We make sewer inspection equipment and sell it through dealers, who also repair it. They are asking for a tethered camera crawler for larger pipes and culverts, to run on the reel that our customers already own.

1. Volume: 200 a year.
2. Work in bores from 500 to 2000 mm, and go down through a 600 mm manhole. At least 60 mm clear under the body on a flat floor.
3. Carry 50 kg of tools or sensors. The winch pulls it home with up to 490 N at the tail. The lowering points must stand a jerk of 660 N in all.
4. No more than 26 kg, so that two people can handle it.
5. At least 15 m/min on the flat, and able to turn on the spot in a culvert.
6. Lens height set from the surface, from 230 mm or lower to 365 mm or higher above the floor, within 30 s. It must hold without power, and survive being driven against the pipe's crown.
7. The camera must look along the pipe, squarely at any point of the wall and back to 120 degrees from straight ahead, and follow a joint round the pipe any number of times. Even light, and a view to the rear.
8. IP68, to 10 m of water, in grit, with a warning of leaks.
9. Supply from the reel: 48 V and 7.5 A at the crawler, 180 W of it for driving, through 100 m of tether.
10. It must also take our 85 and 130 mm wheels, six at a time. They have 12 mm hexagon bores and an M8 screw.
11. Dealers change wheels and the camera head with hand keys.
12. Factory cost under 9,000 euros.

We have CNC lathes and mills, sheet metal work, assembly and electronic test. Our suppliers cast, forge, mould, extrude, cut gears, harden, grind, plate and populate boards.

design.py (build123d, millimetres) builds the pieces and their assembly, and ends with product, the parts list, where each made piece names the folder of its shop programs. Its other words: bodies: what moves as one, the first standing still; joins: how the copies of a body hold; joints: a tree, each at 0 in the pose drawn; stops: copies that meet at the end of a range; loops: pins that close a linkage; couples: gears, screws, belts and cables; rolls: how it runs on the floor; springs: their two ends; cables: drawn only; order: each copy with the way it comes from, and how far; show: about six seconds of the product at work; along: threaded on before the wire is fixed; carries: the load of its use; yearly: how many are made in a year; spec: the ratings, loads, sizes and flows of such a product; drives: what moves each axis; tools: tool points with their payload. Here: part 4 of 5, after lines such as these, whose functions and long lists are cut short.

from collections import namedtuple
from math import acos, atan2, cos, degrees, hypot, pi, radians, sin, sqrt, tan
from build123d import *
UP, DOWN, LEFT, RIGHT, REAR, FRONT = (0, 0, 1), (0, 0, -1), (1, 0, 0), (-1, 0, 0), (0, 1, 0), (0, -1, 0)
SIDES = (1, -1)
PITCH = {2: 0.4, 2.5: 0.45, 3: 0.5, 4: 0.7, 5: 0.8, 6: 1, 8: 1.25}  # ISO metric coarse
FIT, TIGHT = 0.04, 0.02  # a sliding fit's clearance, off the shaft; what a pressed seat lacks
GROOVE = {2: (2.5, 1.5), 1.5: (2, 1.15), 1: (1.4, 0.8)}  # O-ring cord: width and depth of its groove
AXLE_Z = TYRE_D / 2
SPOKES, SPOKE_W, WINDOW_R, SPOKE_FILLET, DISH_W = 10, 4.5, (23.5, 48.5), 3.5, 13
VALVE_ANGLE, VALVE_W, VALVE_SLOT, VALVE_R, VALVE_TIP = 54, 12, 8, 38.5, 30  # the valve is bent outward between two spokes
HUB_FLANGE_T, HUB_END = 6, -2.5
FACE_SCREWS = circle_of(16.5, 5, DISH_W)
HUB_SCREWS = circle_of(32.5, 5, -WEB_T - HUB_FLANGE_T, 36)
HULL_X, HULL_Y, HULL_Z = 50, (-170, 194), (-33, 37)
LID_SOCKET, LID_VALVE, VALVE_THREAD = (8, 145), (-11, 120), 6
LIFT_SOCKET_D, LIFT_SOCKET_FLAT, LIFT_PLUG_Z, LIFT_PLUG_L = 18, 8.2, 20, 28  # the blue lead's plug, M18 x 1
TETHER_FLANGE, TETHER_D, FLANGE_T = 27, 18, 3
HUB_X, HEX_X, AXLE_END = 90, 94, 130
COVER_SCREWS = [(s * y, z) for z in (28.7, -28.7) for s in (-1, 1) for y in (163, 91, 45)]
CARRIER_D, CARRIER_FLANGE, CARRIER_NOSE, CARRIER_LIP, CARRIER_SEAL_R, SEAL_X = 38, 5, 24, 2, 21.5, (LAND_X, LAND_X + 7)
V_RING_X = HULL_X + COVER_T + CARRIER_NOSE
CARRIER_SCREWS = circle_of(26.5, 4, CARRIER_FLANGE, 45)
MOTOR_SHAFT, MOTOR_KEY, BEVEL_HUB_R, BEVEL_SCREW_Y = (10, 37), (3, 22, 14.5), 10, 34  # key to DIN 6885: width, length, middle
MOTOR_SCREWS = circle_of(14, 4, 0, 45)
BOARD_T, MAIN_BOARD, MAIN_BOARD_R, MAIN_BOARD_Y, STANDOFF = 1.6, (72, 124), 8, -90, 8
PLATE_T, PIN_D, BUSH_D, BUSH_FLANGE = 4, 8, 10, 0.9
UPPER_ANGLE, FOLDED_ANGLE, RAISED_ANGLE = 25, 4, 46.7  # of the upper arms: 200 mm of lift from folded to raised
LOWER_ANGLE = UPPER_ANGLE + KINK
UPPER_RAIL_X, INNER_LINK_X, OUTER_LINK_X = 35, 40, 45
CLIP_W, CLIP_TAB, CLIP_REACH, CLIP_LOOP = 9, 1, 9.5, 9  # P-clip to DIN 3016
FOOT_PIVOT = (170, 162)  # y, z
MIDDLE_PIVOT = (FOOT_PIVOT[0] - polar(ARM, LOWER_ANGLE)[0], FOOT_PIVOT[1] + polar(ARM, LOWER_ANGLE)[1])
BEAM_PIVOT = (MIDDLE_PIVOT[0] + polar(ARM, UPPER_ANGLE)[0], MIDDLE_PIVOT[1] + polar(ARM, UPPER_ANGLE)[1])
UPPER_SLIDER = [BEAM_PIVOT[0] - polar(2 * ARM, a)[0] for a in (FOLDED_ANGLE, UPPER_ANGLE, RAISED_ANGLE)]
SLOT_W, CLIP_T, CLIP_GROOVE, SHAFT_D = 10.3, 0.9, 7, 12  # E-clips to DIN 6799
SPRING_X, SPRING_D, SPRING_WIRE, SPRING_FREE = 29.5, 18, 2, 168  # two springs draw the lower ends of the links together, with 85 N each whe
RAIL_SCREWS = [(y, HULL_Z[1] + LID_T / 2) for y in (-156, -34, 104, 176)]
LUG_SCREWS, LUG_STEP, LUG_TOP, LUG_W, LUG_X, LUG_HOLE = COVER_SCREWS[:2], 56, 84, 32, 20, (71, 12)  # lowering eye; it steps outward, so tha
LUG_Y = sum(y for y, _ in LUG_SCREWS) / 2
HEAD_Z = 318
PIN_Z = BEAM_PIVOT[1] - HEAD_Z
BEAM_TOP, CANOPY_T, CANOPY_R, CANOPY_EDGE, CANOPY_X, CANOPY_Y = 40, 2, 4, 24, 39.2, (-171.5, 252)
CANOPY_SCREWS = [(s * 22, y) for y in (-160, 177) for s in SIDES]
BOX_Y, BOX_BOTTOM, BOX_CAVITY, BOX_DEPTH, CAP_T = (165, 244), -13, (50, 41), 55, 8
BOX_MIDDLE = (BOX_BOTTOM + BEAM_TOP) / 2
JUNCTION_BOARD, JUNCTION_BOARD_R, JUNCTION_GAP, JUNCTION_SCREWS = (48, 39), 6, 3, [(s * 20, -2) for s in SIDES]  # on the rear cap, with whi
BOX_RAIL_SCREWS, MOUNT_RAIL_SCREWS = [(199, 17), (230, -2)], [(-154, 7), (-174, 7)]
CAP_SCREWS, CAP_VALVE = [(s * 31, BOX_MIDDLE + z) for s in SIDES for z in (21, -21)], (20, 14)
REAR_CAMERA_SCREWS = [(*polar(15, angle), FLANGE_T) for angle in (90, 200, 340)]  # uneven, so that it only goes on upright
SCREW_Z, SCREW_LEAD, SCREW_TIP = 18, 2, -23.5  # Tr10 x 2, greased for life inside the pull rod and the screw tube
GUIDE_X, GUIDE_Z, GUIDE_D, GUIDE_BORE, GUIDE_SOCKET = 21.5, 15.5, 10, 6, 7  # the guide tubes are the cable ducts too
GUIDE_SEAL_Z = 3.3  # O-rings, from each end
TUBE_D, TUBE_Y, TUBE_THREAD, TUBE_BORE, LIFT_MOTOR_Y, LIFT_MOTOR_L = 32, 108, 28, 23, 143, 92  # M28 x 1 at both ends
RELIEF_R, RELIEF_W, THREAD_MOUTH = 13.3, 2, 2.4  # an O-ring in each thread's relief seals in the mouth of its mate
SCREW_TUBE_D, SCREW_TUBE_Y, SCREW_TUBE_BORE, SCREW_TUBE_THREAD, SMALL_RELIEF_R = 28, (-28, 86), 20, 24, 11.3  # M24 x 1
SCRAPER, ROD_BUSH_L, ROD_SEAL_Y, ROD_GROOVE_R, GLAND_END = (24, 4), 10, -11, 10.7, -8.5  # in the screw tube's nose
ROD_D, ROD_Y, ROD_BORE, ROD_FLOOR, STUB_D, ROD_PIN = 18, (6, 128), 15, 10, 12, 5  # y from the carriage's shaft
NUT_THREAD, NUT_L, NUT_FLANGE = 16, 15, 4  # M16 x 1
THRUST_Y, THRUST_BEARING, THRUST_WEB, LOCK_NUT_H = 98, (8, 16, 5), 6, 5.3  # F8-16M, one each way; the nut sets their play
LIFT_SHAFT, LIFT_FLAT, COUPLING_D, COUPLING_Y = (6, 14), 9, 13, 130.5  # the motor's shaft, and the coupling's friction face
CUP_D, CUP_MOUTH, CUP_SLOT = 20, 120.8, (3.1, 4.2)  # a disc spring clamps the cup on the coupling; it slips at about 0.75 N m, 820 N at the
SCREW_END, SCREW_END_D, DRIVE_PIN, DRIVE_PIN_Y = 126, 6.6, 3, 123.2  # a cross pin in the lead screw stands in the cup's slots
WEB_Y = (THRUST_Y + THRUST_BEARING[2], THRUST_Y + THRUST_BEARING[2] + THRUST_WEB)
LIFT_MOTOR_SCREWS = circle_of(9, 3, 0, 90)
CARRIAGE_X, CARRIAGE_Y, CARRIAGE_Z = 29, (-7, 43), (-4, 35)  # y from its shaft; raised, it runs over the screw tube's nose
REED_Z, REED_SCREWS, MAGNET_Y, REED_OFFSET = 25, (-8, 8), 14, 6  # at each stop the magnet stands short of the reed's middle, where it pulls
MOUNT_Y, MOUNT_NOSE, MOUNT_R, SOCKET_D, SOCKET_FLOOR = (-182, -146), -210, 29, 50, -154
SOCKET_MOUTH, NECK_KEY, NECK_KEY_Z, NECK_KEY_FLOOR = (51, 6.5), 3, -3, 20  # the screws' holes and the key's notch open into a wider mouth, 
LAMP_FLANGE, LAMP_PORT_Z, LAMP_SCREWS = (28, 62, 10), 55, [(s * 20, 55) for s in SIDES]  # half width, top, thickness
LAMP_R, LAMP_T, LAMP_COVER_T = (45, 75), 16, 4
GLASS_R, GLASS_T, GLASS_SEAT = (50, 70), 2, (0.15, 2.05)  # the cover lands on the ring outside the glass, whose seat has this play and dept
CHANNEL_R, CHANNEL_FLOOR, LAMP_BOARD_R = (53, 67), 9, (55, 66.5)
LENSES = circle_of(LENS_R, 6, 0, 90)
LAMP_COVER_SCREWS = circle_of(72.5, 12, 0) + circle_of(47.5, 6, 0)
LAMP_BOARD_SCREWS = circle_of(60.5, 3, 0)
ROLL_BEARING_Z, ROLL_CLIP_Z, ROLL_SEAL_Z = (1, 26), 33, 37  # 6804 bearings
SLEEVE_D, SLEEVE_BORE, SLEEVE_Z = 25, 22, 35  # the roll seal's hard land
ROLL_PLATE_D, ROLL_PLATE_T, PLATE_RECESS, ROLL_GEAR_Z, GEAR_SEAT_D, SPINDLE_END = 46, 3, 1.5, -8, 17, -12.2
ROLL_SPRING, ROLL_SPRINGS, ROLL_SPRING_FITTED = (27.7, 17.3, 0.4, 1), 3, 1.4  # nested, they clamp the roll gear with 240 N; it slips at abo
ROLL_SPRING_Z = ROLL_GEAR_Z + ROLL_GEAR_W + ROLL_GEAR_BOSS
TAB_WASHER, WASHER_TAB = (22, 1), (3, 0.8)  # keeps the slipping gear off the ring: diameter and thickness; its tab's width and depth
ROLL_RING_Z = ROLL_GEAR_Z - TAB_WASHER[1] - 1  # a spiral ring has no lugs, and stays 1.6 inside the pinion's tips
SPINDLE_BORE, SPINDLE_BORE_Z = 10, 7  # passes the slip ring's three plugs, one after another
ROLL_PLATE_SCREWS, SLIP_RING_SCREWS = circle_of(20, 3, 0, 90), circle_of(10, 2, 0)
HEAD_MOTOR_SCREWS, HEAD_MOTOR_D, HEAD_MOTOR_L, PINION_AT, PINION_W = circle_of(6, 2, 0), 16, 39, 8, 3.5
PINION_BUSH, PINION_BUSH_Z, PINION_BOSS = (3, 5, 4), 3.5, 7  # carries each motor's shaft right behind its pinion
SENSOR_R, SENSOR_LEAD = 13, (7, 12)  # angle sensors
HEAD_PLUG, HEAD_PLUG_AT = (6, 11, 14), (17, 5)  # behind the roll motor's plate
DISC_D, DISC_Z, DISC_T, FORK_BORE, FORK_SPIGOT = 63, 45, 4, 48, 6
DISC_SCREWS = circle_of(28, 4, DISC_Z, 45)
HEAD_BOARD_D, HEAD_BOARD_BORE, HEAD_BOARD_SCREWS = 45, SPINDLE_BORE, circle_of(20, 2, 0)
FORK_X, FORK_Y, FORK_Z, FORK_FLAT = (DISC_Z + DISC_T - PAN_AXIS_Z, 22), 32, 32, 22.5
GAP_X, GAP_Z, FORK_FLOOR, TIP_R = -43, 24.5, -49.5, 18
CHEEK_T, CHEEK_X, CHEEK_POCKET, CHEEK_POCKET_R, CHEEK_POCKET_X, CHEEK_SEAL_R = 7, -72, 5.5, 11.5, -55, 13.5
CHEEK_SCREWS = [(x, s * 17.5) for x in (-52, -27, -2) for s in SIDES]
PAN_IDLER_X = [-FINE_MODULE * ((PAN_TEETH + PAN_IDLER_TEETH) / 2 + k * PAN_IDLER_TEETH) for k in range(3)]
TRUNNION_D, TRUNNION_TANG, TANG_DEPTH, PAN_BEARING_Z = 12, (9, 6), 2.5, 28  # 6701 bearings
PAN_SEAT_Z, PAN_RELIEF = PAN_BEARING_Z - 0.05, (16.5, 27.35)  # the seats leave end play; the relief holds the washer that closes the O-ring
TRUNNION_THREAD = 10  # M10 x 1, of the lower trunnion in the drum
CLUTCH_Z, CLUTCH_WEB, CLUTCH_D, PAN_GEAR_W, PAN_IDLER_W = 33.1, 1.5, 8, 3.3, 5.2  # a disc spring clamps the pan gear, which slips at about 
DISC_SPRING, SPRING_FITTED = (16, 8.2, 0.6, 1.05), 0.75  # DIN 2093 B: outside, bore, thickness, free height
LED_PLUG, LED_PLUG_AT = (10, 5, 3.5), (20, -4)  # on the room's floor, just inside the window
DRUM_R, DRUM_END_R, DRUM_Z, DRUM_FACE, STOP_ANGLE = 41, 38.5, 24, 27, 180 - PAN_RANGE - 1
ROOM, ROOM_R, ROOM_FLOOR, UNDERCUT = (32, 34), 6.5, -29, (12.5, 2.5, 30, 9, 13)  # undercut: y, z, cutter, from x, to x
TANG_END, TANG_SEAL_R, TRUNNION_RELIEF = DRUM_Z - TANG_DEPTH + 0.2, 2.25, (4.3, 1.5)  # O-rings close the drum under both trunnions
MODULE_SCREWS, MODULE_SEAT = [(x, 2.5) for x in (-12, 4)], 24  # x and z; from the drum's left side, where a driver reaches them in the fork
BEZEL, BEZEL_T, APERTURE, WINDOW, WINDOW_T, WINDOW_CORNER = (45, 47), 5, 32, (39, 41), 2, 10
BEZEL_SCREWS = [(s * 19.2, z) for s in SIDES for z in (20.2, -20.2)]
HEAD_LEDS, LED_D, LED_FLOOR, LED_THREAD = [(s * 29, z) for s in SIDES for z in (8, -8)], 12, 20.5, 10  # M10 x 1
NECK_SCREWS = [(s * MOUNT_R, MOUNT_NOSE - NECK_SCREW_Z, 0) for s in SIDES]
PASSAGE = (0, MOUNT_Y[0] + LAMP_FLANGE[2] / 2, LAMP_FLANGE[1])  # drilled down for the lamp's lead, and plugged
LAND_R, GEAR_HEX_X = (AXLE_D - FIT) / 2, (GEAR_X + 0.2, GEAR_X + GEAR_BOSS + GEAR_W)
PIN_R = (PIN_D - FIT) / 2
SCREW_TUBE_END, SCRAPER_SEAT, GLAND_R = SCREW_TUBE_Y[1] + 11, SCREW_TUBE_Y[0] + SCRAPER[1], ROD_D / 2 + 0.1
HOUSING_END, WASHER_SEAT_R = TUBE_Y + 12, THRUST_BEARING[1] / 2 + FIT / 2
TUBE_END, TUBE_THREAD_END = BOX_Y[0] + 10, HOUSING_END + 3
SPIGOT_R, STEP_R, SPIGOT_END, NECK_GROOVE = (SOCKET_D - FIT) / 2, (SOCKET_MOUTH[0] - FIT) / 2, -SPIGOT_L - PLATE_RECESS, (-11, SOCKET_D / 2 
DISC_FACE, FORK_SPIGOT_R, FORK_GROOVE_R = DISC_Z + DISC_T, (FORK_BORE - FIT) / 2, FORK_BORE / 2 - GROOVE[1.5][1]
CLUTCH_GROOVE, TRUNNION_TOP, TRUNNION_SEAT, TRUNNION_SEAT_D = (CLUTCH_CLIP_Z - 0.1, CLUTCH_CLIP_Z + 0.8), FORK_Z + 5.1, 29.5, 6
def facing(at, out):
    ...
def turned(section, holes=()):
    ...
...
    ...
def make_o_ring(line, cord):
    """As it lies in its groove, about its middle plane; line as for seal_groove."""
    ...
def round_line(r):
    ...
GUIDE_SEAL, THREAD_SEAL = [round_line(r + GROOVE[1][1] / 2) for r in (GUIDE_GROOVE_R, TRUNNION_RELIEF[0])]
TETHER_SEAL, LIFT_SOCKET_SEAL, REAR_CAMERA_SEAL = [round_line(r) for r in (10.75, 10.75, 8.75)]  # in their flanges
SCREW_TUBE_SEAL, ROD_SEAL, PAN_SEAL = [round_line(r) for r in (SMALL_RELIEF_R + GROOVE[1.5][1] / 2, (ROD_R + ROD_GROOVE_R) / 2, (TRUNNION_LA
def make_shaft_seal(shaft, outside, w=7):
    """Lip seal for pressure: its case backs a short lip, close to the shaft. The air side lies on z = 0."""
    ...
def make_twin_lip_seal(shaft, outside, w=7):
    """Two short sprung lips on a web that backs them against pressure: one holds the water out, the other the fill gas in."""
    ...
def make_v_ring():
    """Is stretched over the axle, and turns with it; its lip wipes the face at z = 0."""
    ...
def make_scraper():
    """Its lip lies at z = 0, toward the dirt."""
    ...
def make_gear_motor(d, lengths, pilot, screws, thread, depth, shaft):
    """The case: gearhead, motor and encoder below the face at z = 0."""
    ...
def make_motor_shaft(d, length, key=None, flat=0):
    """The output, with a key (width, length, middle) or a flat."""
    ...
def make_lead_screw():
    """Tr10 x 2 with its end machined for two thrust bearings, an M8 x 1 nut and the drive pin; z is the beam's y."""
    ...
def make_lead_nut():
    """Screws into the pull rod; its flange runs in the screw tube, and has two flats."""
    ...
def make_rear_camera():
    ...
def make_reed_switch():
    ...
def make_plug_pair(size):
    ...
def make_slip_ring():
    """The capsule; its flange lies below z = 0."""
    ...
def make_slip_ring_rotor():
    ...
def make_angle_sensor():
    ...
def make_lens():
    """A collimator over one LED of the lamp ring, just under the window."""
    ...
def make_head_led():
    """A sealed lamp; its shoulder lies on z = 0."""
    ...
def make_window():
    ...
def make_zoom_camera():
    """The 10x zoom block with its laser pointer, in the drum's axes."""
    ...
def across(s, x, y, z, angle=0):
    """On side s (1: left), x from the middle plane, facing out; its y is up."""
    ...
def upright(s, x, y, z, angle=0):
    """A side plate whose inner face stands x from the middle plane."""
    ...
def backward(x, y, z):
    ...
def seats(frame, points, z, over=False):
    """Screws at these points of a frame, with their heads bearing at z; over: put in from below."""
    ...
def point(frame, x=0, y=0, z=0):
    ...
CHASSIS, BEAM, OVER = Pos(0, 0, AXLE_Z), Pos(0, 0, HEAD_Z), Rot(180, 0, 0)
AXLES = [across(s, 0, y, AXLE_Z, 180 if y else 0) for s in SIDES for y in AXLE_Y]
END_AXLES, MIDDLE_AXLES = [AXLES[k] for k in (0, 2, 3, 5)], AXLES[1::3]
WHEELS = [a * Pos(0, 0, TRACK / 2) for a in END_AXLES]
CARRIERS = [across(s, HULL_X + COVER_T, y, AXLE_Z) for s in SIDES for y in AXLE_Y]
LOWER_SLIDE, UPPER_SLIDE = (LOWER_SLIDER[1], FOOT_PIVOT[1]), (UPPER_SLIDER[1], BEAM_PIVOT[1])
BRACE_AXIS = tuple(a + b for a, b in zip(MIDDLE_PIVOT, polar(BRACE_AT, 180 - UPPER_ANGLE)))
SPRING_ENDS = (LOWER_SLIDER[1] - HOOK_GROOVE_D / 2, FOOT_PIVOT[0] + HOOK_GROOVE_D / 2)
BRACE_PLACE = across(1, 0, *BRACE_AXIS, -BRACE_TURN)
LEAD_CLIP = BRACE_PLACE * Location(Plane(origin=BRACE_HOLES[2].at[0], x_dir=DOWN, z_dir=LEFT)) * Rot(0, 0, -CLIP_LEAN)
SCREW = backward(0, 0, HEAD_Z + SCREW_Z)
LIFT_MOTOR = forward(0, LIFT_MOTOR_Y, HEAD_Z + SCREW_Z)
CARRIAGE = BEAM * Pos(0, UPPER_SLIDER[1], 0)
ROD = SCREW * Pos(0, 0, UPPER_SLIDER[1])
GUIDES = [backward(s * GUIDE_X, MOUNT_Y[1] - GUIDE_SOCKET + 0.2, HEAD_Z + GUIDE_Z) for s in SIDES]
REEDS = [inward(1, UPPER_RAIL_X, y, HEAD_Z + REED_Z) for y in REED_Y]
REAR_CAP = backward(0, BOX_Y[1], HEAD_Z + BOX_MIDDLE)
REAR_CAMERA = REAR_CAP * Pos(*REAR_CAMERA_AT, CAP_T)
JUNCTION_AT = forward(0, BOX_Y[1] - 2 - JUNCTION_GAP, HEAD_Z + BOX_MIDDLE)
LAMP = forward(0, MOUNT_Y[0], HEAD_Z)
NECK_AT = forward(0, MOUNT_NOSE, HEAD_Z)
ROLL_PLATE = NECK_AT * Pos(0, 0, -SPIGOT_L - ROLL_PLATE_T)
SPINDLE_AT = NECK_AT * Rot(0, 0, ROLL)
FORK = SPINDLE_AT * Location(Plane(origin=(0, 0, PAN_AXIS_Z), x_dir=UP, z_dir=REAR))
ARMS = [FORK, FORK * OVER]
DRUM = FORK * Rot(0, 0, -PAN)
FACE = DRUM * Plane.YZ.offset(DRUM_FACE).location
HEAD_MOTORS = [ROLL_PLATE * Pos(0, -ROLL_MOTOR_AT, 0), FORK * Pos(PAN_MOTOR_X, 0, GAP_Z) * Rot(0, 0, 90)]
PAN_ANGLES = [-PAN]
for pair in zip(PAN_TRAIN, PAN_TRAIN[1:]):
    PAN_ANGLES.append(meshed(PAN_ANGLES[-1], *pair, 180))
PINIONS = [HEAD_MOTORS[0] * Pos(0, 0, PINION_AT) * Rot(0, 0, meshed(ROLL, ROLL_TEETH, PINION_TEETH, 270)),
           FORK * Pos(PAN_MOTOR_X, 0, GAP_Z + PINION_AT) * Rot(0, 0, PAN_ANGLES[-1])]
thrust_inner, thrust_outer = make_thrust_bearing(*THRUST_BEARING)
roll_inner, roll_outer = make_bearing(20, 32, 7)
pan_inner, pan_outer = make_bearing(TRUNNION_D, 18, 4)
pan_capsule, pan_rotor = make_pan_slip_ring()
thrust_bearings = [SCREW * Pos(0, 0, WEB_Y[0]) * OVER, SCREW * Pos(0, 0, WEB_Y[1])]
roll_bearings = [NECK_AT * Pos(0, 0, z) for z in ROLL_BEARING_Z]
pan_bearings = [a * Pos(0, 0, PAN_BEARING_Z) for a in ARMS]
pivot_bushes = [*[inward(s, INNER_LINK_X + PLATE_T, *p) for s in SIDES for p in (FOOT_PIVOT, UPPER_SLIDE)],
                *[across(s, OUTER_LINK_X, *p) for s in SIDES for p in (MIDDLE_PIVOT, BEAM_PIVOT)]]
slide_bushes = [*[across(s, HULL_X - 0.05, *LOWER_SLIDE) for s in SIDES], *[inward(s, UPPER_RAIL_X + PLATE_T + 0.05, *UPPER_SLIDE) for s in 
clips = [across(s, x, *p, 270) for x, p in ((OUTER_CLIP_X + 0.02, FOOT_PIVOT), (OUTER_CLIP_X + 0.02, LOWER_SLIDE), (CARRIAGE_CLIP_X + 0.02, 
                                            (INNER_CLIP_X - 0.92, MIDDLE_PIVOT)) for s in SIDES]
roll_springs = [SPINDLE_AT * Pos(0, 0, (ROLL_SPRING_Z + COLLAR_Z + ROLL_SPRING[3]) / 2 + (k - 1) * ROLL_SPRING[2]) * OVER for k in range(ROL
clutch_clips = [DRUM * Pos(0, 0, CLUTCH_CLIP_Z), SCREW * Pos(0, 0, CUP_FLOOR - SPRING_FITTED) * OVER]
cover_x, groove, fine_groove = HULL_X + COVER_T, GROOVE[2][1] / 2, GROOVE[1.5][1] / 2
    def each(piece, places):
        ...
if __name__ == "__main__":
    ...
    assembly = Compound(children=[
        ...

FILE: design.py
        *each(make_o_ring(COVER_SEAL, 2), [across(s, HULL_X + groove, 0, AXLE_Z) for s in SIDES]),  # Gear cover seal
        *each(make_cap_screw(4, 20), [across(s, cover_x, y, AXLE_Z + z) for s in SIDES for y, z in COVER_SCREWS[2:]]),  # Gear cover screw
        *each(make_lowering_eye(), [across(s, cover_x, LUG_Y, AXLE_Z) for s in SIDES]),  # Lowering eye
        *each(make_cap_screw(4, 25), [across(s, cover_x + PLATE_T, y, AXLE_Z + z) for s in SIDES for y, z in LUG_SCREWS]),  # Lowering eye screw
        *each(make_seal_carrier(), CARRIERS),  # Seal carrier
        *each(make_o_ring(CARRIER_SEAL, 2), [c * Pos(0, 0, -groove) for c in CARRIERS]),  # Carrier seal
        *each(make_shaft_seal(2 * LAND_R, 26), [a * Pos(0, 0, SEAL_X[0] + 7) * OVER for a in AXLES] + [a * Pos(0, 0, SEAL_X[1]) for a in AXLES]),  # Axle seal
        *each(make_cap_screw(4, 12), [p for c in CARRIERS for p in seats(c, CARRIER_SCREWS, CARRIER_FLANGE)]),  # Carrier screw
        *each(make_v_ring(), [a * Pos(0, 0, V_RING_X) for a in AXLES]),  # V-ring

        *each(make_hub_extender(), WHEELS),  # Hub extender
        *each(make_thrust_ring(), [a * Pos(0, 0, HEX_X) for a in END_AXLES]),  # Thrust ring
        *each(make_rim_barrel(), WHEELS),  # Rim barrel
        *each(make_rim_face(), WHEELS),  # Rim face
        *each(make_tyre(), WHEELS),  # Tyre
        *each(make_tyre_valve(), [w * Rot(0, 0, VALVE_ANGLE) for w in WHEELS]),  # Tyre valve
        *each(make_countersunk_screw(4, 12), [p for w in WHEELS for p in seats(w, HUB_SCREWS, HUB_SCREWS[0][2], True)]),  # Hub screw
        *each(make_cap_screw(4, 16), [p for w in WHEELS for p in seats(w, FACE_SCREWS, DISH_W - 4.5)]),  # Rim screw
        *each(make_ring(8.4, 21, 4), [w * Pos(0, 0, HUB_END) for w in WHEELS]),  # Wheel washer
        *each(make_cap_screw(8, 20), [w * Pos(0, 0, HUB_END + 4) for w in WHEELS]),  # Wheel screw

        *each(make_lower_rail(), [upright(s, HULL_X, 0, AXLE_Z) for s in SIDES]),  # Lower rail
        *each(make_button_screw(4, 10), [across(s, HULL_X + PLATE_T, y, AXLE_Z + z) for s in SIDES for y, z in RAIL_SCREWS]),  # Lower rail screw
        upright(1, INNER_LINK_X, *MIDDLE_PIVOT, -LOWER_ANGLE) * make_left_inner_link(),  # Left inner link-1
        upright(-1, INNER_LINK_X, *MIDDLE_PIVOT, -LOWER_ANGLE) * make_right_inner_link(),  # Right inner link-1
        *each(make_outer_link(), [upright(s, OUTER_LINK_X, *MIDDLE_PIVOT, UPPER_ANGLE) for s in SIDES]),  # Outer link
        BRACE_PLACE * make_brace(),  # Brace-1
        LEAD_CLIP * make_cable_clip(),  # Lead clip-1
        LEAD_CLIP * Pos(0, 0, CLIP_TAB) * make_button_screw(4, 8),  # Lead clip screw-1
        *each(make_countersunk_screw(5, 12), [across(s, INNER_LINK_X + PLATE_T, *BRACE_AXIS) for s in SIDES]),  # Brace screw
        across(1, 0, *FOOT_PIVOT) * make_foot_shaft(),  # Foot shaft-1
        across(1, 0, *LOWER_SLIDE) * make_slide_shaft(),  # Slide shaft-1
        across(1, 0, *UPPER_SLIDE) * make_carriage_shaft(),  # Carriage shaft-1
        *each(make_lift_spring(), [backward(s * SPRING_X, SPRING_ENDS[0], FOOT_PIVOT[1]) for s in SIDES]),  # Lift spring
        *each(make_pivot_pin(), [across(s, 0, *MIDDLE_PIVOT) for s in SIDES]),  # Pivot pin
        *each(make_flanged_bush(), pivot_bushes),  # Pivot bush
        *each(make_flanged_bush(), slide_bushes),  # Slide bush
        *each(make_spacer(), [across(s, x, *p) for x, p in ((OUTER_LINK_X, FOOT_PIVOT), (UPPER_RAIL_X + PLATE_T, BEAM_PIVOT)) for s in SIDES]),  # Spacer
        *each(make_clip(CLIP_GROOVE, 14, CLIP_T, 5.8), clips),  # E-clip
        *each(make_shoulder_screw(), [across(s, UPPER_RAIL_X, *BEAM_PIVOT) for s in SIDES]),  # Beam pivot screw
        *each(make_ring(8.4, 16, 1.6), [across(s, OUTER_LINK_X + PLATE_T + 0.2, *BEAM_PIVOT) for s in SIDES]),  # Beam pivot washer

        BEAM * make_junction_box(),  # Junction box-1
        JUNCTION_AT * make_junction_board(),  # Junction board-1
        *each(make_ring(3.2, 6, JUNCTION_GAP), seats(JUNCTION_AT, JUNCTION_SCREWS, -JUNCTION_GAP)),  # Junction board spacer
        *each(make_cap_screw(3, 10), seats(JUNCTION_AT, JUNCTION_SCREWS, BOARD_T)),  # Junction board screw
        REAR_CAP * make_rear_cap(),  # Rear cap-1
        REAR_CAP * Pos(0, 0, -fine_groove) * make_o_ring(BOX_SEAL, 1.5),  # Rear cap seal-1
        *each(make_cap_screw(3, 10), seats(REAR_CAP * Pos(0, -BOX_MIDDLE, 0), CAP_SCREWS, CAP_T - 3)),  # Rear cap screw
        REAR_CAMERA * make_rear_camera(),  # Rear camera-1
        REAR_CAMERA * Pos(0, 0, fine_groove) * make_o_ring(REAR_CAMERA_SEAL, 1.5),  # Rear camera seal-1
        *each(make_cap_screw(3, 8), seats(REAR_CAMERA, REAR_CAMERA_SCREWS, FLANGE_T)),  # Rear camera screw
        *each(make_upper_rail(), [upright(s, UPPER_RAIL_X, 0, HEAD_Z) for s in SIDES]),  # Upper rail
        *each(make_button_screw(4, 10), [across(s, UPPER_RAIL_X + PLATE_T, y, HEAD_Z + z) for s in SIDES for y, z in BOX_RAIL_SCREWS + MOUNT_RAIL_SCREWS]),  # Upper rail screw
        BEAM * make_canopy(),  # Canopy-1
        *each(make_button_screw(4, 8), seats(BEAM, CANOPY_SCREWS, BEAM_TOP + CANOPY_T)),  # Canopy screw
        SCREW * make_motor_tube(),  # Motor tube-1
        *each(make_o_ring(round_line(RELIEF_R + fine_groove), 1.5), [SCREW * Pos(0, 0, y + RELIEF_W / 2) for y in (TUBE_Y, BOX_Y[0])]),  # Tube seal
        LIFT_MOTOR * make_gear_motor(22, (36, 83, LIFT_MOTOR_L), (14, 2), LIFT_MOTOR_SCREWS, 2, 4, LIFT_SHAFT[0]),  # Lift motor-1
        LIFT_MOTOR * Rot(0, 0, 180) * make_motor_shaft(*LIFT_SHAFT, flat=LIFT_FLAT),  # Lift motor shaft-1
        *each(make_cap_screw(2, 6), seats(LIFT_MOTOR, LIFT_MOTOR_SCREWS, 3)),  # Lift motor screw
        SCREW * make_coupling(),  # Coupling-1
        SCREW * make_clutch_cup(),  # Clutch cup-1
        SCREW * facing((-CUP_D / 2, 0, DRIVE_PIN_Y), LEFT) * make_dowel(DRIVE_PIN, CUP_D),  # Drive pin-1
        SCREW * make_thrust_housing(),  # Thrust housing-1
        *each(thrust_inner, thrust_bearings),  # Thrust bearing inner ring
        *each(thrust_outer, thrust_bearings),  # Thrust bearing outer ring
        SCREW * Pos(0, 0, WEB_Y[0]) * make_ring(THRUST_BEARING[0] + FIT, 10, THRUST_WEB),  # Lead screw bush-1
        SCREW * make_lead_screw(),  # Lead screw-1
        SCREW * Pos(0, 0, WEB_Y[1] + THRUST_BEARING[2]) * make_thin_nut(8, 13, LOCK_NUT_H),  # Thrust nut-1
        SCREW * make_screw_tube(),  # Screw tube-1
        SCREW * Pos(0, 0, SCREW_TUBE_Y[1] + RELIEF_W / 2) * make_o_ring(SCREW_TUBE_SEAL, 1.5),  # Screw tube seal-1
        SCREW * Pos(0, 0, ROD_SEAL_Y) * make_o_ring(ROD_SEAL, 2),  # Rod seal-1
        SCREW * Pos(0, 0, SCRAPER_SEAT) * make_ring(ROD_D + FIT, 20, ROD_BUSH_L),  # Rod bush-1
        SCREW * Pos(0, 0, SCREW_TUBE_Y[0]) * make_scraper(),  # Rod scraper-1
        ROD * make_pull_rod(),  # Pull rod-1
        ROD * Pos(0, 0, ROD_Y[1]) * make_lead_nut(),  # Lead nut-1
        CARRIAGE * Pos(0, 0, PIN_Z + PIN_R + 0.5) * make_dowel(ROD_PIN, 24),  # Rod pin-1
        CARRIAGE * make_carriage(),  # Carriage-1
        CARRIAGE * facing((0, 0, PIN_Z - PIN_R - 4), DOWN) * make_set_screw(4, 4),  # Carriage set screw-1
        CARRIAGE * facing((CARRIAGE_X - 3, MAGNET_Y, REED_Z + 2), LEFT) * turned([(0, 0), (3, 0), (3, 3), (0, 3)]),  # Limit magnet-1
        *each(make_ring(GUIDE_D + 0.02, 12, 10), [backward(s * GUIDE_X, UPPER_SLIDER[1] + y, HEAD_Z + GUIDE_Z) for y in (CARRIAGE_Y[0], CARRIAGE_Y[1] - 10) for s in SIDES]),  # Guide bush
        *each(make_guide_tube(), GUIDES),  # Guide tube
        *each(make_o_ring(GUIDE_SEAL, 1), [g * Pos(0, 0, z) for g in GUIDES for z in (GUIDE_SEAL_Z, GUIDE_LENGTH - GUIDE_SEAL_Z)]),  # Guide seal
        *each(make_reed_switch(), REEDS),  # Limit switch
        *each(make_button_screw(3, 6), [p for r in REEDS for p in seats(r, [(u, 0) for u in REED_SCREWS], 2.5)]),  # Limit switch screw
        BEAM * make_head_mount(),  # Head mount-1
        BEAM * Pos(*PASSAGE) * make_passage_plug(),  # Passage plug-1

        LAMP * make_lamp_ring(),  # Lamp ring-1
        LAMP * Pos(0, LAMP_PORT_Z, -fine_groove) * make_o_ring(round_line(3.25), 1.5),  # Lamp port seal-1
        *each(make_cap_screw(4, 16), seats(LAMP, LAMP_SCREWS, -LAMP_FLANGE[2], True)),  # Lamp screw
        LAMP * Pos(0, 0, CHANNEL_FLOOR) * make_lamp_board(),  # Lamp board-1
        *each(make_cap_screw(2, 6), seats(LAMP, LAMP_BOARD_SCREWS, CHANNEL_FLOOR + BOARD_T)),  # Lamp board screw
        *each(make_lens(), seats(LAMP, LENSES, CHANNEL_FLOOR + BOARD_T)),  # Lamp lens
        LAMP * Pos(0, 0, LAMP_T - fine_groove) * make_o_ring(LAMP_SEALS[0], 1.5),  # Inner lamp seal-1
        LAMP * Pos(0, 0, LAMP_T - fine_groove) * make_o_ring(LAMP_SEALS[1], 1.5),  # Outer lamp seal-1
        LAMP * Pos(0, 0, LAMP_T + GLASS_SEAT[1] - GLASS_T) * make_ring(2 * GLASS_R[0], 2 * GLASS_R[1], GLASS_T),  # Lamp window-1
        LAMP * Pos(0, 0, LAMP_T) * make_lamp_cover(),  # Lamp cover-1
        *each(make_countersunk_screw(2, 8), seats(LAMP, LAMP_COVER_SCREWS, LAMP_T + LAMP_COVER_T)),  # Lamp cover screw

        NECK_AT * make_neck(),  # Neck-1
        NECK_AT * Pos(0, 0, NECK_GROOVE[0] + 1) * make_o_ring(round_line(SOCKET_D / 2 - fine_groove), 1.5),  # Neck seal-1
        *each(make_countersunk_screw(3, 8), [BEAM * facing(p, out) for p, out in zip(NECK_SCREWS, (LEFT, RIGHT))]),  # Neck screw
        NECK_AT * facing((0, NECK_KEY_FLOOR, NECK_KEY_Z), REAR) * make_dowel(NECK_KEY, 8),  # Neck key-1
        *each(roll_inner, roll_bearings),  # Roll bearing inner ring
        *each(roll_outer, roll_bearings),  # Roll bearing outer ring
        NECK_AT * Pos(0, 0, ROLL_BEARING_Z[0] + 7) * make_bearing_spacer(),  # Bearing spacer-1
        NECK_AT * Pos(0, 0, ROLL_CLIP_Z + 0.05) * make_clip(28.6, 33.7, 1.2, 5),  # Roll bearing circlip-1
        NECK_AT * Pos(0, 0, ROLL_SEAL_Z) * make_twin_lip_seal(SLEEVE_D, 35),  # Roll seal-1
        ROLL_PLATE * make_roll_plate(),  # Roll motor plate-1
        *each(make_cap_screw(2.5, 8), seats(ROLL_PLATE, ROLL_PLATE_SCREWS, 0, True)),  # Roll plate screw
        *each(make_gear_motor(HEAD_MOTOR_D, (17, 34, HEAD_MOTOR_L), (5, 1), HEAD_MOTOR_SCREWS, 2, 3.6, 3), HEAD_MOTORS),  # Head motor
        *each(make_motor_shaft(PINION_BUSH[0], PINION_AT + PINION_W, flat=PINION_W), [p * Pos(0, 0, -PINION_AT) for p in PINIONS]),  # Head motor shaft
        *each(make_ring(PINION_BUSH[0] + FIT, *PINION_BUSH[1:]), [m * Pos(0, 0, PINION_BUSH_Z) for m in HEAD_MOTORS]),  # Pinion bush
        *each(make_pinion(), PINIONS),  # Pinion

        *each(make_countersunk_screw(2, 6), seats(HEAD_MOTORS[0], HEAD_MOTOR_SCREWS, ROLL_PLATE_T)),  # Roll motor screw
        *each(make_countersunk_screw(2, 10), seats(HEAD_MOTORS[1], HEAD_MOTOR_SCREWS, FORK_Z - GAP_Z)),  # Pan motor screw
        ROLL_PLATE * Pos(*SENSOR_LEAD, 0) * make_ring(1.8, 3.1, ROLL_PLATE_T),  # Lead sleeve-1
        ROLL_PLATE * Pos(*HEAD_PLUG_AT, 0) * OVER * make_plug_pair(HEAD_PLUG),  # Head plug-1
        ROLL_PLATE * make_slip_ring(),  # Slip ring-1
        ROLL_PLATE * make_slip_ring_rotor(),  # Slip ring rotor-1
        SPINDLE_AT * Pos(0, 0, SPINDLE_BORE_Z + 1) * make_ring(4.96, SPINDLE_BORE, 4),  # Rotor sleeve-1
        *each(make_cap_screw(2, 4), seats(ROLL_PLATE, SLIP_RING_SCREWS, -1.5, True)),  # Slip ring screw
        *each(make_angle_sensor(), [ROLL_PLATE * Pos(0, SENSOR_R, ROLL_PLATE_T) * Rot(0, 0, 90), ARMS[1] * Pos(-SENSOR_R, 5, FORK_Z)]),  # Angle sensor
        *each(make_ring(GEAR_SEAT_D, 21, 2), [SPINDLE_AT * Pos(0, 0, SPINDLE_END), ARMS[1] * Pos(0, 0, FORK_Z + 0.5)]),  # Ring magnet
        SPINDLE_AT * make_roll_spindle(),  # Roll spindle-1
        SPINDLE_AT * make_wear_sleeve(),  # Wear sleeve-1
        SPINDLE_AT * make_clutch_collar(),  # Clutch collar-1
        *each(make_disc_spring(*ROLL_SPRING), roll_springs),  # Roll clutch spring
        SPINDLE_AT * Pos(0, 0, ROLL_SPRING_Z) * OVER * make_roll_gear(),  # Roll gear-1
        SPINDLE_AT * Pos(0, 0, ROLL_GEAR_Z - TAB_WASHER[1]) * make_tab_washer(),  # Tab washer-1
        SPINDLE_AT * Pos(0, 0, ROLL_RING_Z) * make_clip(16.2, 19.8, 1, 1),  # Roll gear circlip-1
        SPINDLE_AT * Pos(0, 0, DISC_FACE + 3) * make_o_ring(round_line(FORK_BORE / 2 - fine_groove), 1.5),  # Fork seal-1
        *each(make_countersunk_screw(2.5, 10), seats(SPINDLE_AT, DISC_SCREWS, DISC_Z, True)),  # Fork screw
        SPINDLE_AT * Pos(0, 0, DISC_FACE + FORK_SPIGOT) * make_head_board(),  # Head board-1
        *each(make_cap_screw(2, 6), seats(SPINDLE_AT, HEAD_BOARD_SCREWS, DISC_FACE + FORK_SPIGOT + BOARD_T)),  # Head board screw
        FORK * make_fork(),  # Fork-1
        *each(make_cheek_cover(), [a * Pos(0, 0, FORK_Z) for a in ARMS]),  # Cheek cover
        *each(make_o_ring(CHEEK_SEAL, 1.5), [a * Pos(CHEEK_POCKET_X / 2, 0, FORK_Z + fine_groove) for a in ARMS]),  # Cheek seal
        *each(make_cap_screw(2, 6), [p for a in ARMS for p in seats(a, CHEEK_SCREWS, FORK_Z + 2)]),  # Cheek screw
        FORK * Pos(PAN_IDLER_X[0], 0, FORK_Z - 10) * make_dowel(3, 14),  # Pan stop pin-1
        *each(make_dowel(3, 8), [FORK * Pos(x, 0, FORK_Z - 4) for x in PAN_IDLER_X[1:]]),  # Pan idler pin
        *each(make_pan_idler(), [FORK * Pos(x, 0, FORK_Z + 0.1) * Rot(0, 0, a) for x, a in zip(PAN_IDLER_X, PAN_ANGLES[1:])]),  # Pan idler
        *each(pan_inner, pan_bearings),  # Pan bearing inner ring
        *each(pan_outer, pan_bearings),  # Pan bearing outer ring
        DRUM * make_camera_drum(),  # Camera drum-1
        DRUM * make_drive_trunnion(),  # Drive trunnion-1
        DRUM * Pos(0, 0, TRUNNION_SEAT) * make_cap_screw(3, 12),  # Trunnion screw-1
        DRUM * Pos(0, 0, CLUTCH_Z) * make_pan_gear(),  # Pan gear-1
        *each(make_disc_spring(*DISC_SPRING), [c * Pos(0, 0, -DISC_SPRING[3]) for c in clutch_clips]),  # Clutch spring
        *each(make_clip(7.6, 10.6, 0.8, 2), clutch_clips),  # Clutch circlip
        DRUM * OVER * make_cable_trunnion(),  # Cable trunnion-1
        DRUM * OVER * pan_capsule,  # Pan slip ring-1
        ARMS[1] * pan_rotor,  # Pan slip ring rotor-1
        DRUM * Pos(0, 0, TANG_END - GROOVE[1][1] / 2) * make_o_ring(round_line(TANG_SEAL_R), 1),  # Tang seal-1
        DRUM * OVER * Pos(0, 0, DRUM_Z - TRUNNION_RELIEF[1] / 2) * make_o_ring(THREAD_SEAL, 1),  # Trunnion thread seal-1
        *each(make_o_ring(PAN_SEAL, 1.5), [a * Pos(0, 0, PAN_RELIEF[1] - GROOVE[1.5][0] / 2) for a in ARMS]),  # Trunnion seal
        *each(make_ring(TRUNNION_D + 0.2, PAN_RELIEF[0] - 0.1, 0.5), [a * Pos(0, 0, PAN_RELIEF[1]) for a in ARMS]),  # Trunnion seal washer
        DRUM * make_zoom_camera(),  # Zoom camera-1
        *each(make_cap_screw(2.5, 12), [DRUM * facing((x, MODULE_SEAT, z), REAR) for x, z in MODULE_SCREWS]),  # Zoom camera screw
        DRUM * Pos(*LED_PLUG_AT, -ROOM[1] / 2) * make_plug_pair(LED_PLUG),  # LED plug-1
        *each(make_head_led(), seats(FACE, HEAD_LEDS, LED_FLOOR - DRUM_FACE)),  # Head LED
        FACE * Pos(0, 0, -fine_groove) * make_o_ring(WINDOW_SEAL, 1.5),  # Window seal-1
        FACE * make_window(),  # Window-1
        FACE * make_bezel(),  # Bezel-1
        *each(make_cap_screw(2, 8), seats(FACE, BEZEL_SCREWS, BEZEL_T - 2)),  # Bezel screw
    ])


# ---- The product

ALUMINIUM, STAINLESS, FREE_STAINLESS, HARD_STAINLESS = "aluminium 6061-T6", "stainless steel 304", "stainless steel 303", "stainless steel 420"
GEAR_STEEL, BRASS = "case-hardening steel 16MnCr5", "brass C360"


def copies(name, *numbers):
    """copies("Pin", 3): the first three; with a list: those."""
    return [f"{name}-{k}" for k in (range(1, numbers[0] + 1) if isinstance(numbers[0], int) else numbers[0])]


def run(name, group, size):
    """The copies of the group-th set of that size, counted from 0."""
    return copies(name, range(group * size + 1, (group + 1) * size + 1))


def thread(male, d, pitch, at, out, length):
    return {"male": male, "d": d, "pitch": pitch, "from": list(at), "to": [p - length * o for p, o in zip(at, out)]}


def tapped(points, d, length, out=UP):
    return [thread(False, d, PITCH[d], p, out, length) for p in points]


def made(material, finish, *names, **more):
    return {n: {"folder": n.lower().replace(" ", "_"), "material": material, "finish": finish, **more} for n in names}


def standard(size, *names, finish="stainless steel", **more):
    return {n: {"bought": size, "finish": finish, **more} for n in names}


def unit(title, material, finish, grams, name, **more):
    return {name: {"bought": title, "material": material, "finish": finish, "grams": grams, **more}}


def o_ring(name, line, cord):
    """Named by the bore of the round ring that has this length."""
    length = 2 * (line[0] + line[1]) - (8 - 2 * pi) * line[2]
    bore = length / pi - cord
    return unit(f"O-ring {round(bore, 1 if bore < 4 else 0):g} x {cord}, NBR 70", "rubber NBR", "black rubber", round(length * cord ** 2 / 1000, 2), name)


def put(names, direction=UP, travel=40, **more):
    return {"put": [names] if isinstance(names, str) else names, "from": list(direction), "travel": travel, **more}


def group(name, *steps):
    return {"group": name, "steps": [{"put": steps[0] if isinstance(steps[0], list) else [steps[0]]}, *steps[1:]]}


def hinge(name, on, frame, axis, **more):
    return {"name": name, "type": "hinge", "on": on, "moves": name, "at": point(frame), "axis": list(axis), **more}


def geared(follows, drive, ratio, follower, driver, **more):
    return {"follows": follows, "drive": drive, "ratio": ratio, "between": [follower, driver], **more}


def gear_train(gears):
    """Spur gears that mesh in a row, each as joint, copy and teeth."""
    return [geared(b[0], a[0], -a[2] / b[2], b[1], a[1]) for a, b in zip(gears, gears[1:])]


DRIVE_MOTOR = "planetary gear motor 36 mm, 48 V, 90 W, 126:1, 55 rpm, 9 N m, keyed shaft 10 x 37, encoder"
LIFT_GEAR_MOTOR = "planetary gear motor 22 mm, 48 V, 30 W, 62:1, 150 rpm, 1.4 N m, encoder"
HEAD_MOTOR = "planetary gear motor 16 mm, 12 V, 2.5 W, 370:1, 18 rpm, 0.3 N m, encoder"
LEAD_SCREW = "lead screw Tr10 x 2, stainless, ends machined, with bronze nut, threaded M16 x 1 outside"
SLIP_RING = "capsule slip ring 12.4 mm, 12 ways, 2 A, gold contacts"
PAN_SLIP_RING = "capsule slip ring 6.5 mm, 12 ways, 1 A, gold contacts"
THRUST_BALLS = "thrust ball bearing F8-16M, 8 x 16 x 5, 5 kN static"
WET_BUSH = "flanged polymer bush 8 x 10 x 5, self-lubricating, for use under water, swells under 0.1 %"
TYRE = "pneumatic tyre 210 x 72 for a 4 inch rim, block tread, with inner tube, 75 kg"

PIECES = {
    **made(ALUMINIUM, "aluminium", "Hull", "Lid", "Nose", "Tail plate", "Gear cover", "Bulkhead", "Pinion support", "Hub extender", "Rear cap", "Carriage", "Head mount",
           "Lamp ring", "Lamp cover", "Neck", "Bearing spacer", "Roll motor plate", "Roll spindle", "Fork", "Cheek cover", "Rim face"),
    **made(ALUMINIUM, "aluminium", "Junction box", threads=[thread(False, TUBE_THREAD, 1, (0, BOX_Y[0] + THREAD_MOUTH, SCREW_Z), FRONT, 12 - THREAD_MOUTH)]),
    **made(ALUMINIUM, "aluminium", "Motor tube", threads=[thread(True, TUBE_THREAD, 1, (0, 0, TUBE_END), UP, 8),
                                                          thread(False, TUBE_THREAD, 1, (0, 0, TUBE_Y + THREAD_MOUTH), DOWN, TUBE_THREAD_END - TUBE_Y - THREAD_MOUTH)]),
    **made(ALUMINIUM, "aluminium", "Thrust housing", threads=[thread(True, TUBE_THREAD, 1, (0, 0, HOUSING_END), UP, 10),
        thread(False, SCREW_TUBE_THREAD, 1, (0, 0, SCREW_TUBE_Y[1] + THREAD_MOUTH), DOWN, 10)]),
    **made(ALUMINIUM, "aluminium", "Screw tube", threads=[thread(True, SCREW_TUBE_THREAD, 1, (0, 0, SCREW_TUBE_END), UP, 9)]),
    **made(ALUMINIUM, "aluminium", "Camera drum", threads=[thread(False, TRUNNION_THREAD, 1, (0, 0, TRUNNION_RELIEF[1] - DRUM_Z), DOWN, 7 - TRUNNION_RELIEF[1])]),
    **made(ALUMINIUM, "black paint", "Rim barrel", "Bezel"),
    **made("aluminium 5052-H32", "aluminium", "Canopy"),
    **made(STAINLESS, "stainless steel", "Lowering eye", "Tow eye", "Lower rail", "Guide tube", "Tab washer"),
    **made("stainless spring steel 301", "stainless steel", "Upper rail", "Left inner link", "Right inner link", "Outer link"),  # half-hard sheet, which yields at 760 MPa
    **made(STAINLESS, "chrome", "Pull rod", threads=[thread(False, NUT_THREAD, 1, (0, 0, ROD_Y[1]), UP, NUT_L + 1.5)]),
    **made(FREE_STAINLESS, "stainless steel", "Brace", "Foot shaft", "Slide shaft", "Pivot pin", "Coupling", "Clutch collar"),
    **made(HARD_STAINLESS, "stainless steel", "End axle", "Middle axle", "Carriage shaft", "Wear sleeve", "Drive trunnion", "Thrust ring"),
    **made(HARD_STAINLESS, "stainless steel", "Cable trunnion", threads=[thread(True, TRUNNION_THREAD, 1, (0, 0, 18), DOWN, 4.5)]),
    **made(GEAR_STEEL, "steel", "Axle gear", "Idler"),
    **made(BRASS, "nickel", "Seal carrier"),
    **made(BRASS, "brass", "Roll gear", "Pinion", "Pan idler", "Pan gear", "Clutch cup"),
    **made("acetal (POM)", "black plastic", "Spacer"),
    **made("FR4", "green", "Main board", "Junction board", "Head board"),
    **made("FR4", "white", "Lamp board"),

    **standard("ISO4762 M2x4", "Slip ring screw"),
    **standard("ISO4762 M2x6", "Lift motor screw", "Lamp board screw", "Head board screw", "Cheek screw"),
    **standard("ISO4762 M2x8", "Bezel screw"),
    **standard("ISO4762 M2.5x8", "Roll plate screw"),
    **standard("ISO4762 M3x6", "Main board screw"),
    **standard("ISO4762 M3x8", "Tether socket screw", "Rear camera screw"),
    **standard("ISO4762 M3x10", "Rear cap screw", "Junction board screw", "Brake resistor screw"),
    **standard("ISO4762 M3x12", "Drive motor screw", "Trunnion screw"),
    **standard("ISO4762 M4x12", "Lid screw", "Carrier screw"),
    **standard("ISO4762 M4x16", "Tail screw", "Rim screw", "Lamp screw"),
    **standard("ISO4762 M4x20", "Tow eye screw", "Gear cover screw"),
    **standard("ISO4762 M4x25", "Lowering eye screw"),
    **standard("ISO4762 M4x40", "Support screw"),
    **standard("ISO4762 M4x45", "Bulkhead screw"),
    **standard("ISO4762 M5x25", "Nose screw"),
    **standard("ISO4762 M8x20", "Wheel screw"),
    **standard("ISO7380 M3x6", "Limit switch screw"),
    **standard("ISO7380 M4x8", "Canopy screw", "Lead clip screw"),
    **standard("ISO7380 M4x10", "Lower rail screw", "Upper rail screw"),
    **standard("ISO10642 M2x6", "Roll motor screw"),
    **standard("ISO10642 M2x8", "Lamp cover screw", finish="dark grey stainless steel"),
    **standard("ISO10642 M2x10", "Pan motor screw"),
    **standard("ISO10642 M2.5x10", "Fork screw"),
    **standard("ISO10642 M3x8", "Neck screw"),
    **standard("ISO10642 M4x12", "Hub screw"),
    **standard("ISO10642 M5x12", "Brace screw"),
    **standard("ISO4026 M4x4", "Pinion set screw", "Carriage set screw"),
    **unit("all-metal self-locking thin nut M8 x 1", STAINLESS, "stainless steel", 3.5, "Thrust nut", threads=[thread(False, 8, 1, (0, 0, LOCK_NUT_H), UP, LOCK_NUT_H)]),
    **standard("ISO7089 M8", "Beam pivot washer"),
    **standard("ISO2338 5x24", "Rod pin"),
    **standard("ISO2338 3x20", "Drive pin"),
    **standard("ISO2338 3x14", "Pan stop pin"),
    **standard("ISO2338 3x8", "Pan idler pin", "Neck key"),
    **standard("DIN6799 7", "E-clip", flexible=True),
    **standard("MAGNET 6x3", "Limit magnet", finish="nickel"),
    **standard("BEARING 6002", "Axle bearing inner ring", "Axle bearing outer ring", finish="steel"),
    **standard("BEARING 6804", "Roll bearing inner ring", "Roll bearing outer ring", finish="steel"),
    **unit("thin-section ball bearing 6701, 12 x 18 x 4", "bearing steel 100Cr6", "steel", 1, "Pan bearing inner ring"),
    **unit("thin-section ball bearing 6701, 12 x 18 x 4", "bearing steel 100Cr6", "steel", 2, "Pan bearing outer ring"),
    **unit(THRUST_BALLS, "bearing steel 100Cr6", "steel", 1.5, "Thrust bearing inner ring"),
    **unit(THRUST_BALLS, "bearing steel 100Cr6", "steel", 2.5, "Thrust bearing outer ring"),
    **unit("drawn cup needle bearing HK0810, 8 x 12 x 10", "bearing steel 100Cr6", "steel", 3, "Idler bearing"),
    **unit("hardened and ground pin 8 h6 x 20, 60 HRC", "bearing steel 100Cr6", "steel", 7.8, "Idler pin"),
    **unit("shoulder screw ISO 7379 8 x 16, M6, stainless", STAINLESS, "stainless steel", 13, "Beam pivot screw", threads=[thread(True, 6, 1, (0, 0, 0), UP, 11)]),
    # The fittings, lamps, the plug and the zoom camera's screws are sold with an O-ring under their heads, which isn't drawn
    **unit("self-sealing cap screw M2.5 x 12, stainless, with O-ring", STAINLESS, "stainless steel", 0.6, "Zoom camera screw", threads=[thread(True, 2.5, 0.45, (0, 0, 0), UP, 12)]),
    **unit("sealing plug M6, stainless, with O-ring", STAINLESS, "stainless steel", 2, "Passage plug", threads=[thread(True, 6, 1, (0, 0, 0), UP, 5)]),
    **unit("brass cable gland M12 x 1.5, cable 3 to 6.5 mm, with O-ring, IP68", "brass", "nickel", 14, "Cable gland", threads=[thread(True, 12, 1.5, (0, 0, 0), UP, 6)]),
    **unit("brass cable gland M12 x 1.5, insert for two 2 mm cables, with O-ring, IP68", "brass", "nickel", 14, "Twin gland", threads=[thread(True, 12, 1.5, (0, 0, 0), UP, 6)]),
    **unit("gas fill valve M6 with cap and O-ring", "brass", "nickel", 6, "Fill valve", threads=[thread(True, VALVE_THREAD, 1, (0, 0, 0), UP, 5)]),
    **unit("circular flange socket, 8 ways, keyed, with O-ring, IP68, 100 V 10 A", "stainless steel 316", "stainless steel", 70, "Tether socket"),
    **unit("circular panel socket M18 x 1, 16 ways, keyed, rear mounted, with O-ring, IP68, 100 V 3 A", "brass", "nickel", 28, "Lift socket",
           threads=[thread(True, LIFT_SOCKET_D, 1, (0, 0, 12), UP, 14)]),
    **unit("panel nut M18 x 1", "brass", "nickel", 4, "Lift socket nut", threads=[thread(False, LIFT_SOCKET_D, 1, (0, 0, 3), UP, 3)]),
    **unit("circular cable plug M18 x 1, angled, 16 ways, keyed, IP68, 100 V 3 A", "brass", "nickel", 35, "Lift plug", threads=[thread(False, LIFT_SOCKET_D, 1, (0, 0, 12), UP, 7)]),
    **unit("sealed flange camera with O-ring, 1/4 inch CCD, 480 lines, 2.8 mm lens, six LEDs, 12 V 1.5 W", "stainless steel 316", "stainless steel", 45, "Rear camera"),
    **unit("sealed white LED lamp M10 x 1 with O-ring and domed glass, IP68, 1 W, 3 V 0.35 A", "stainless steel 316", "white plastic", 4, "Head LED",
           threads=[thread(True, LED_THREAD, 1, (0, 0, 0), UP, 5)]),

    **unit("heavy washer DIN 7349 8.4 x 21 x 4, stainless", STAINLESS, "stainless steel", 9, "Wheel washer"),
    **unit("P-clip DIN 3016 for a 6 mm cable, 9 wide, stainless, rubber lined", STAINLESS, "stainless steel", 2.5, "Lead clip"),
    **unit("silicone grommet sleeve 1.8 x 3 x 3", "silicone", "black rubber", 0.02, "Lead sleeve"),
    **unit("silicone sleeve 5 x 10 x 4", "silicone", "grey rubber", 0.3, "Rotor sleeve"),
    **unit("nylon spacer 3.2 x 6 x 3", "PA6", "white plastic", 0.07, "Junction board spacer"),
    **unit("PTFE washer 12.2 x 16.4 x 0.5", "PTFE", "white plastic", 0.1, "Trunnion seal washer"),
    **unit("external circlip DIN 471 12 x 1", "spring steel", "blackened steel", 0.5, "Bevel circlip", flexible=True),
    **unit("external spiral retaining ring 17 x 1, two turns, no lugs, 19.8 outside", "spring steel", "blackened steel", 0.8, "Roll gear circlip", flexible=True),
    **unit("external circlip DIN 471 8 x 0.8", "spring steel", "blackened steel", 0.2, "Clutch circlip", flexible=True),
    **unit("disc spring DIN 2093 B, 16 x 8.2 x 0.6, 410 N", "spring steel", "blackened steel", 0.7, "Clutch spring", flexible=True),
    **unit("bearing preload disc spring 27.7 x 17.3 x 0.4, 80 N", "spring steel", "blackened steel", 1.2, "Roll clutch spring", flexible=True),
    **unit("internal circlip DIN 472 32 x 1.2", "spring steel", "blackened steel", 2.2, "Roll bearing circlip", flexible=True),
    **unit("sintered bronze bush 3 x 5 x 4, oiled", "sintered bronze", "bronze", 0.3, "Pinion bush"),
    **unit("wrapped bush 8 x 10 x 6, PTFE lined", "phosphor bronze", "bronze", 1.3, "Lead screw bush"),
    **unit("wrapped bush 10 x 12 x 8, PTFE lined", "phosphor bronze", "bronze", 2.2, "Support bush"),
    **unit("wrapped bush 18 x 20 x 10, bronze backed, PTFE lined", "phosphor bronze", "bronze", 4.6, "Rod bush"),
    **unit("polymer sleeve bush 10 x 12 x 10, for dirt and water", "PPS-GF40", "dark grey plastic", 0.6, "Guide bush"),
    **unit(WET_BUSH, "PPS-GF40", "dark grey plastic", 0.4, "Pivot bush"),
    **unit(WET_BUSH, "PPS-GF40", "dark grey plastic", 0.4, "Slide bush"),
    **unit(f"extension spring {SPRING_WIRE} x {SPRING_D} x {SPRING_FREE}, stainless, open hooks, 0.5 N/mm, initial tension 10 N", "stainless spring steel 301", "stainless steel", 90, "Lift spring", flexible=True),
    **unit("rotary shaft seal 15 x 26 x 7, pressure type with a short backed lip, 5 bar, nbr", "rubber NBR", "black rubber", 5.5, "Axle seal"),
    **unit("V-ring V-14A, nbr", "rubber NBR", "black rubber", 0.6, "V-ring"),
    **unit("rod scraper 18 x 24 x 4, pressed in, nbr", "rubber NBR", "black rubber", 1.5, "Rod scraper"),
    **unit("rotary shaft seal 25 x 35 x 7, pressure type with two short sprung lips, 5 bar, nbr", "rubber NBR", "black rubber", 8.5, "Roll seal"),
    **o_ring("Lid seal", HULL_SEAL, 2), **o_ring("Tail seal", TAIL_SEAL, 2), **o_ring("Gear cover seal", COVER_SEAL, 2), **o_ring("Carrier seal", CARRIER_SEAL, 2),
    **o_ring("Rear cap seal", BOX_SEAL, 1.5), **o_ring("Cheek seal", CHEEK_SEAL, 1.5), **o_ring("Window seal", WINDOW_SEAL, 1.5), **o_ring("Lamp port seal", round_line(3.25), 1.5),
    **o_ring("Neck seal", round_line(24.4), 1.5), **o_ring("Fork seal", round_line(23.4), 1.5), **o_ring("Trunnion seal", PAN_SEAL, 1.5),
    **o_ring("Screw tube seal", SCREW_TUBE_SEAL, 1.5), **o_ring("Rod seal", ROD_SEAL, 2),
    **o_ring("Tether socket seal", TETHER_SEAL, 1.5), **o_ring("Lift socket seal", LIFT_SOCKET_SEAL, 1.5), **o_ring("Rear camera seal", REAR_CAMERA_SEAL, 1.5),
    **o_ring("Tube seal", round_line(RELIEF_R + 0.6), 1.5), **o_ring("Guide seal", GUIDE_SEAL, 1), **o_ring("Trunnion thread seal", THREAD_SEAL, 1),
    **o_ring("Tang seal", round_line(TANG_SEAL_R), 1), **o_ring("Inner lamp seal", LAMP_SEALS[0], 1.5), **o_ring("Outer lamp seal", LAMP_SEALS[1], 1.5),
    **unit("hexagon standoff M3 x 8, male-female", "brass", "brass", 1.8, "Standoff", threads=[thread(True, 3, 0.5, (0, 0, 0), UP, 6), *tapped([(0, 0, STANDOFF)], 3, 6)]),
    **unit(DRIVE_MOTOR, "steel", "grey zinc steel", 690, "Drive motor", threads=tapped(MOTOR_SCREWS, 3, 6)),
    **unit(DRIVE_MOTOR, "steel C45", "steel", 28, "Drive motor shaft"),
    **unit(LIFT_GEAR_MOTOR, "steel", "grey zinc steel", 175, "Lift motor", threads=tapped(LIFT_MOTOR_SCREWS, 2, 4)),
    **unit(LIFT_GEAR_MOTOR, "steel C45", "steel", 5, "Lift motor shaft"),
    **unit(HEAD_MOTOR, "steel", "grey zinc steel", 36, "Head motor", threads=tapped(HEAD_MOTOR_SCREWS, 2, 3.6)),
    **unit(HEAD_MOTOR, "steel C45", "steel", 1, "Head motor shaft"),
    **unit("stock bevel gear, module 2, 28 teeth, case-hardened, hexagon bore 12", GEAR_STEEL, "blackened steel", 110, "Bevel wheel"),
    **unit("stock bevel gear, module 2, 14 teeth, case-hardened, bore 10 with keyway", GEAR_STEEL, "blackened steel", 52, "Bevel pinion",
           threads=tapped([(-BEVEL_HUB_R, 0, BEVEL_SCREW_Y)], 4, 5, RIGHT)),
    **unit(LEAD_SCREW, STAINLESS, "stainless steel", 78, "Lead screw", threads=[thread(True, 8, 1, (0, 0, HOUSING_END), UP, 8)]),
    **unit(LEAD_SCREW, "phosphor bronze", "bronze", 23, "Lead nut", threads=[thread(True, NUT_THREAD, 1, (0, 0, 0), UP, NUT_L)]),
    **unit("sealed reed switch with flange, 100 V 0.5 A, IP68", "PA6", "black plastic", 2, "Limit switch"),
    **unit("power resistor 15 ohm, 140 W, TO-247, insulated", "PPS-GF40", "black plastic", 6, "Brake resistor"),
    **unit("wire-to-wire plug pair, 6 ways, keyed and latched, 50 V 3 A", "PA6", "white plastic", 1, "Head plug"),
    **unit(SLIP_RING, "ABS", "black plastic", 7, "Slip ring"),
    **unit(SLIP_RING, "ABS", "black plastic", 1, "Slip ring rotor"),
    **unit(PAN_SLIP_RING, "PC", "black plastic", 1, "Pan slip ring"),
    **unit(PAN_SLIP_RING, "PC", "black plastic", 0.1, "Pan slip ring rotor"),
    **unit("wire-to-wire plug pair, 2 ways, keyed, 50 V 1 A", "PA6", "white plastic", 0.2, "LED plug"),
    **unit("off-axis magnetic angle sensor, 3.3 V", "PBT-GF30", "black plastic", 0.3, "Angle sensor"),
    **unit("ring magnet 17 x 21 x 2, diametral", "NdFeB", "nickel", 1.8, "Ring magnet"),
    **unit("zoom block camera, 1/4 inch CCD, 530 lines, 10x, with laser pointer, 12 V 3 W", "PC", "black plastic", 85, "Zoom camera",
           threads=tapped([(x, ROOM[0] / 2, z) for x, z in MODULE_SCREWS], 2.5, 4.5, REAR)),
    **unit("LED collimator lens 13 mm, 60 degrees", "acrylic", "white plastic", 0.7, "Lamp lens"),
    **unit("toughened glass ring 100 x 140, lapped to 1.9 to 2.0 thick, edges ground", "glass", "clear", 38, "Lamp window"),
    **unit("sapphire window 39 x 41 x 2", "glass", "clear", 12, "Window"),
    **unit(TYRE, "rubber NR", "black rubber", 720, "Tyre"),
    **unit(TYRE, "brass", "brass", 4, "Tyre valve"),
}

BODIES, JOINTS, COUPLES, JOINS, DRIVE_STEPS, WHEEL_STEPS = {"hull": []}, [], [], [], [], []
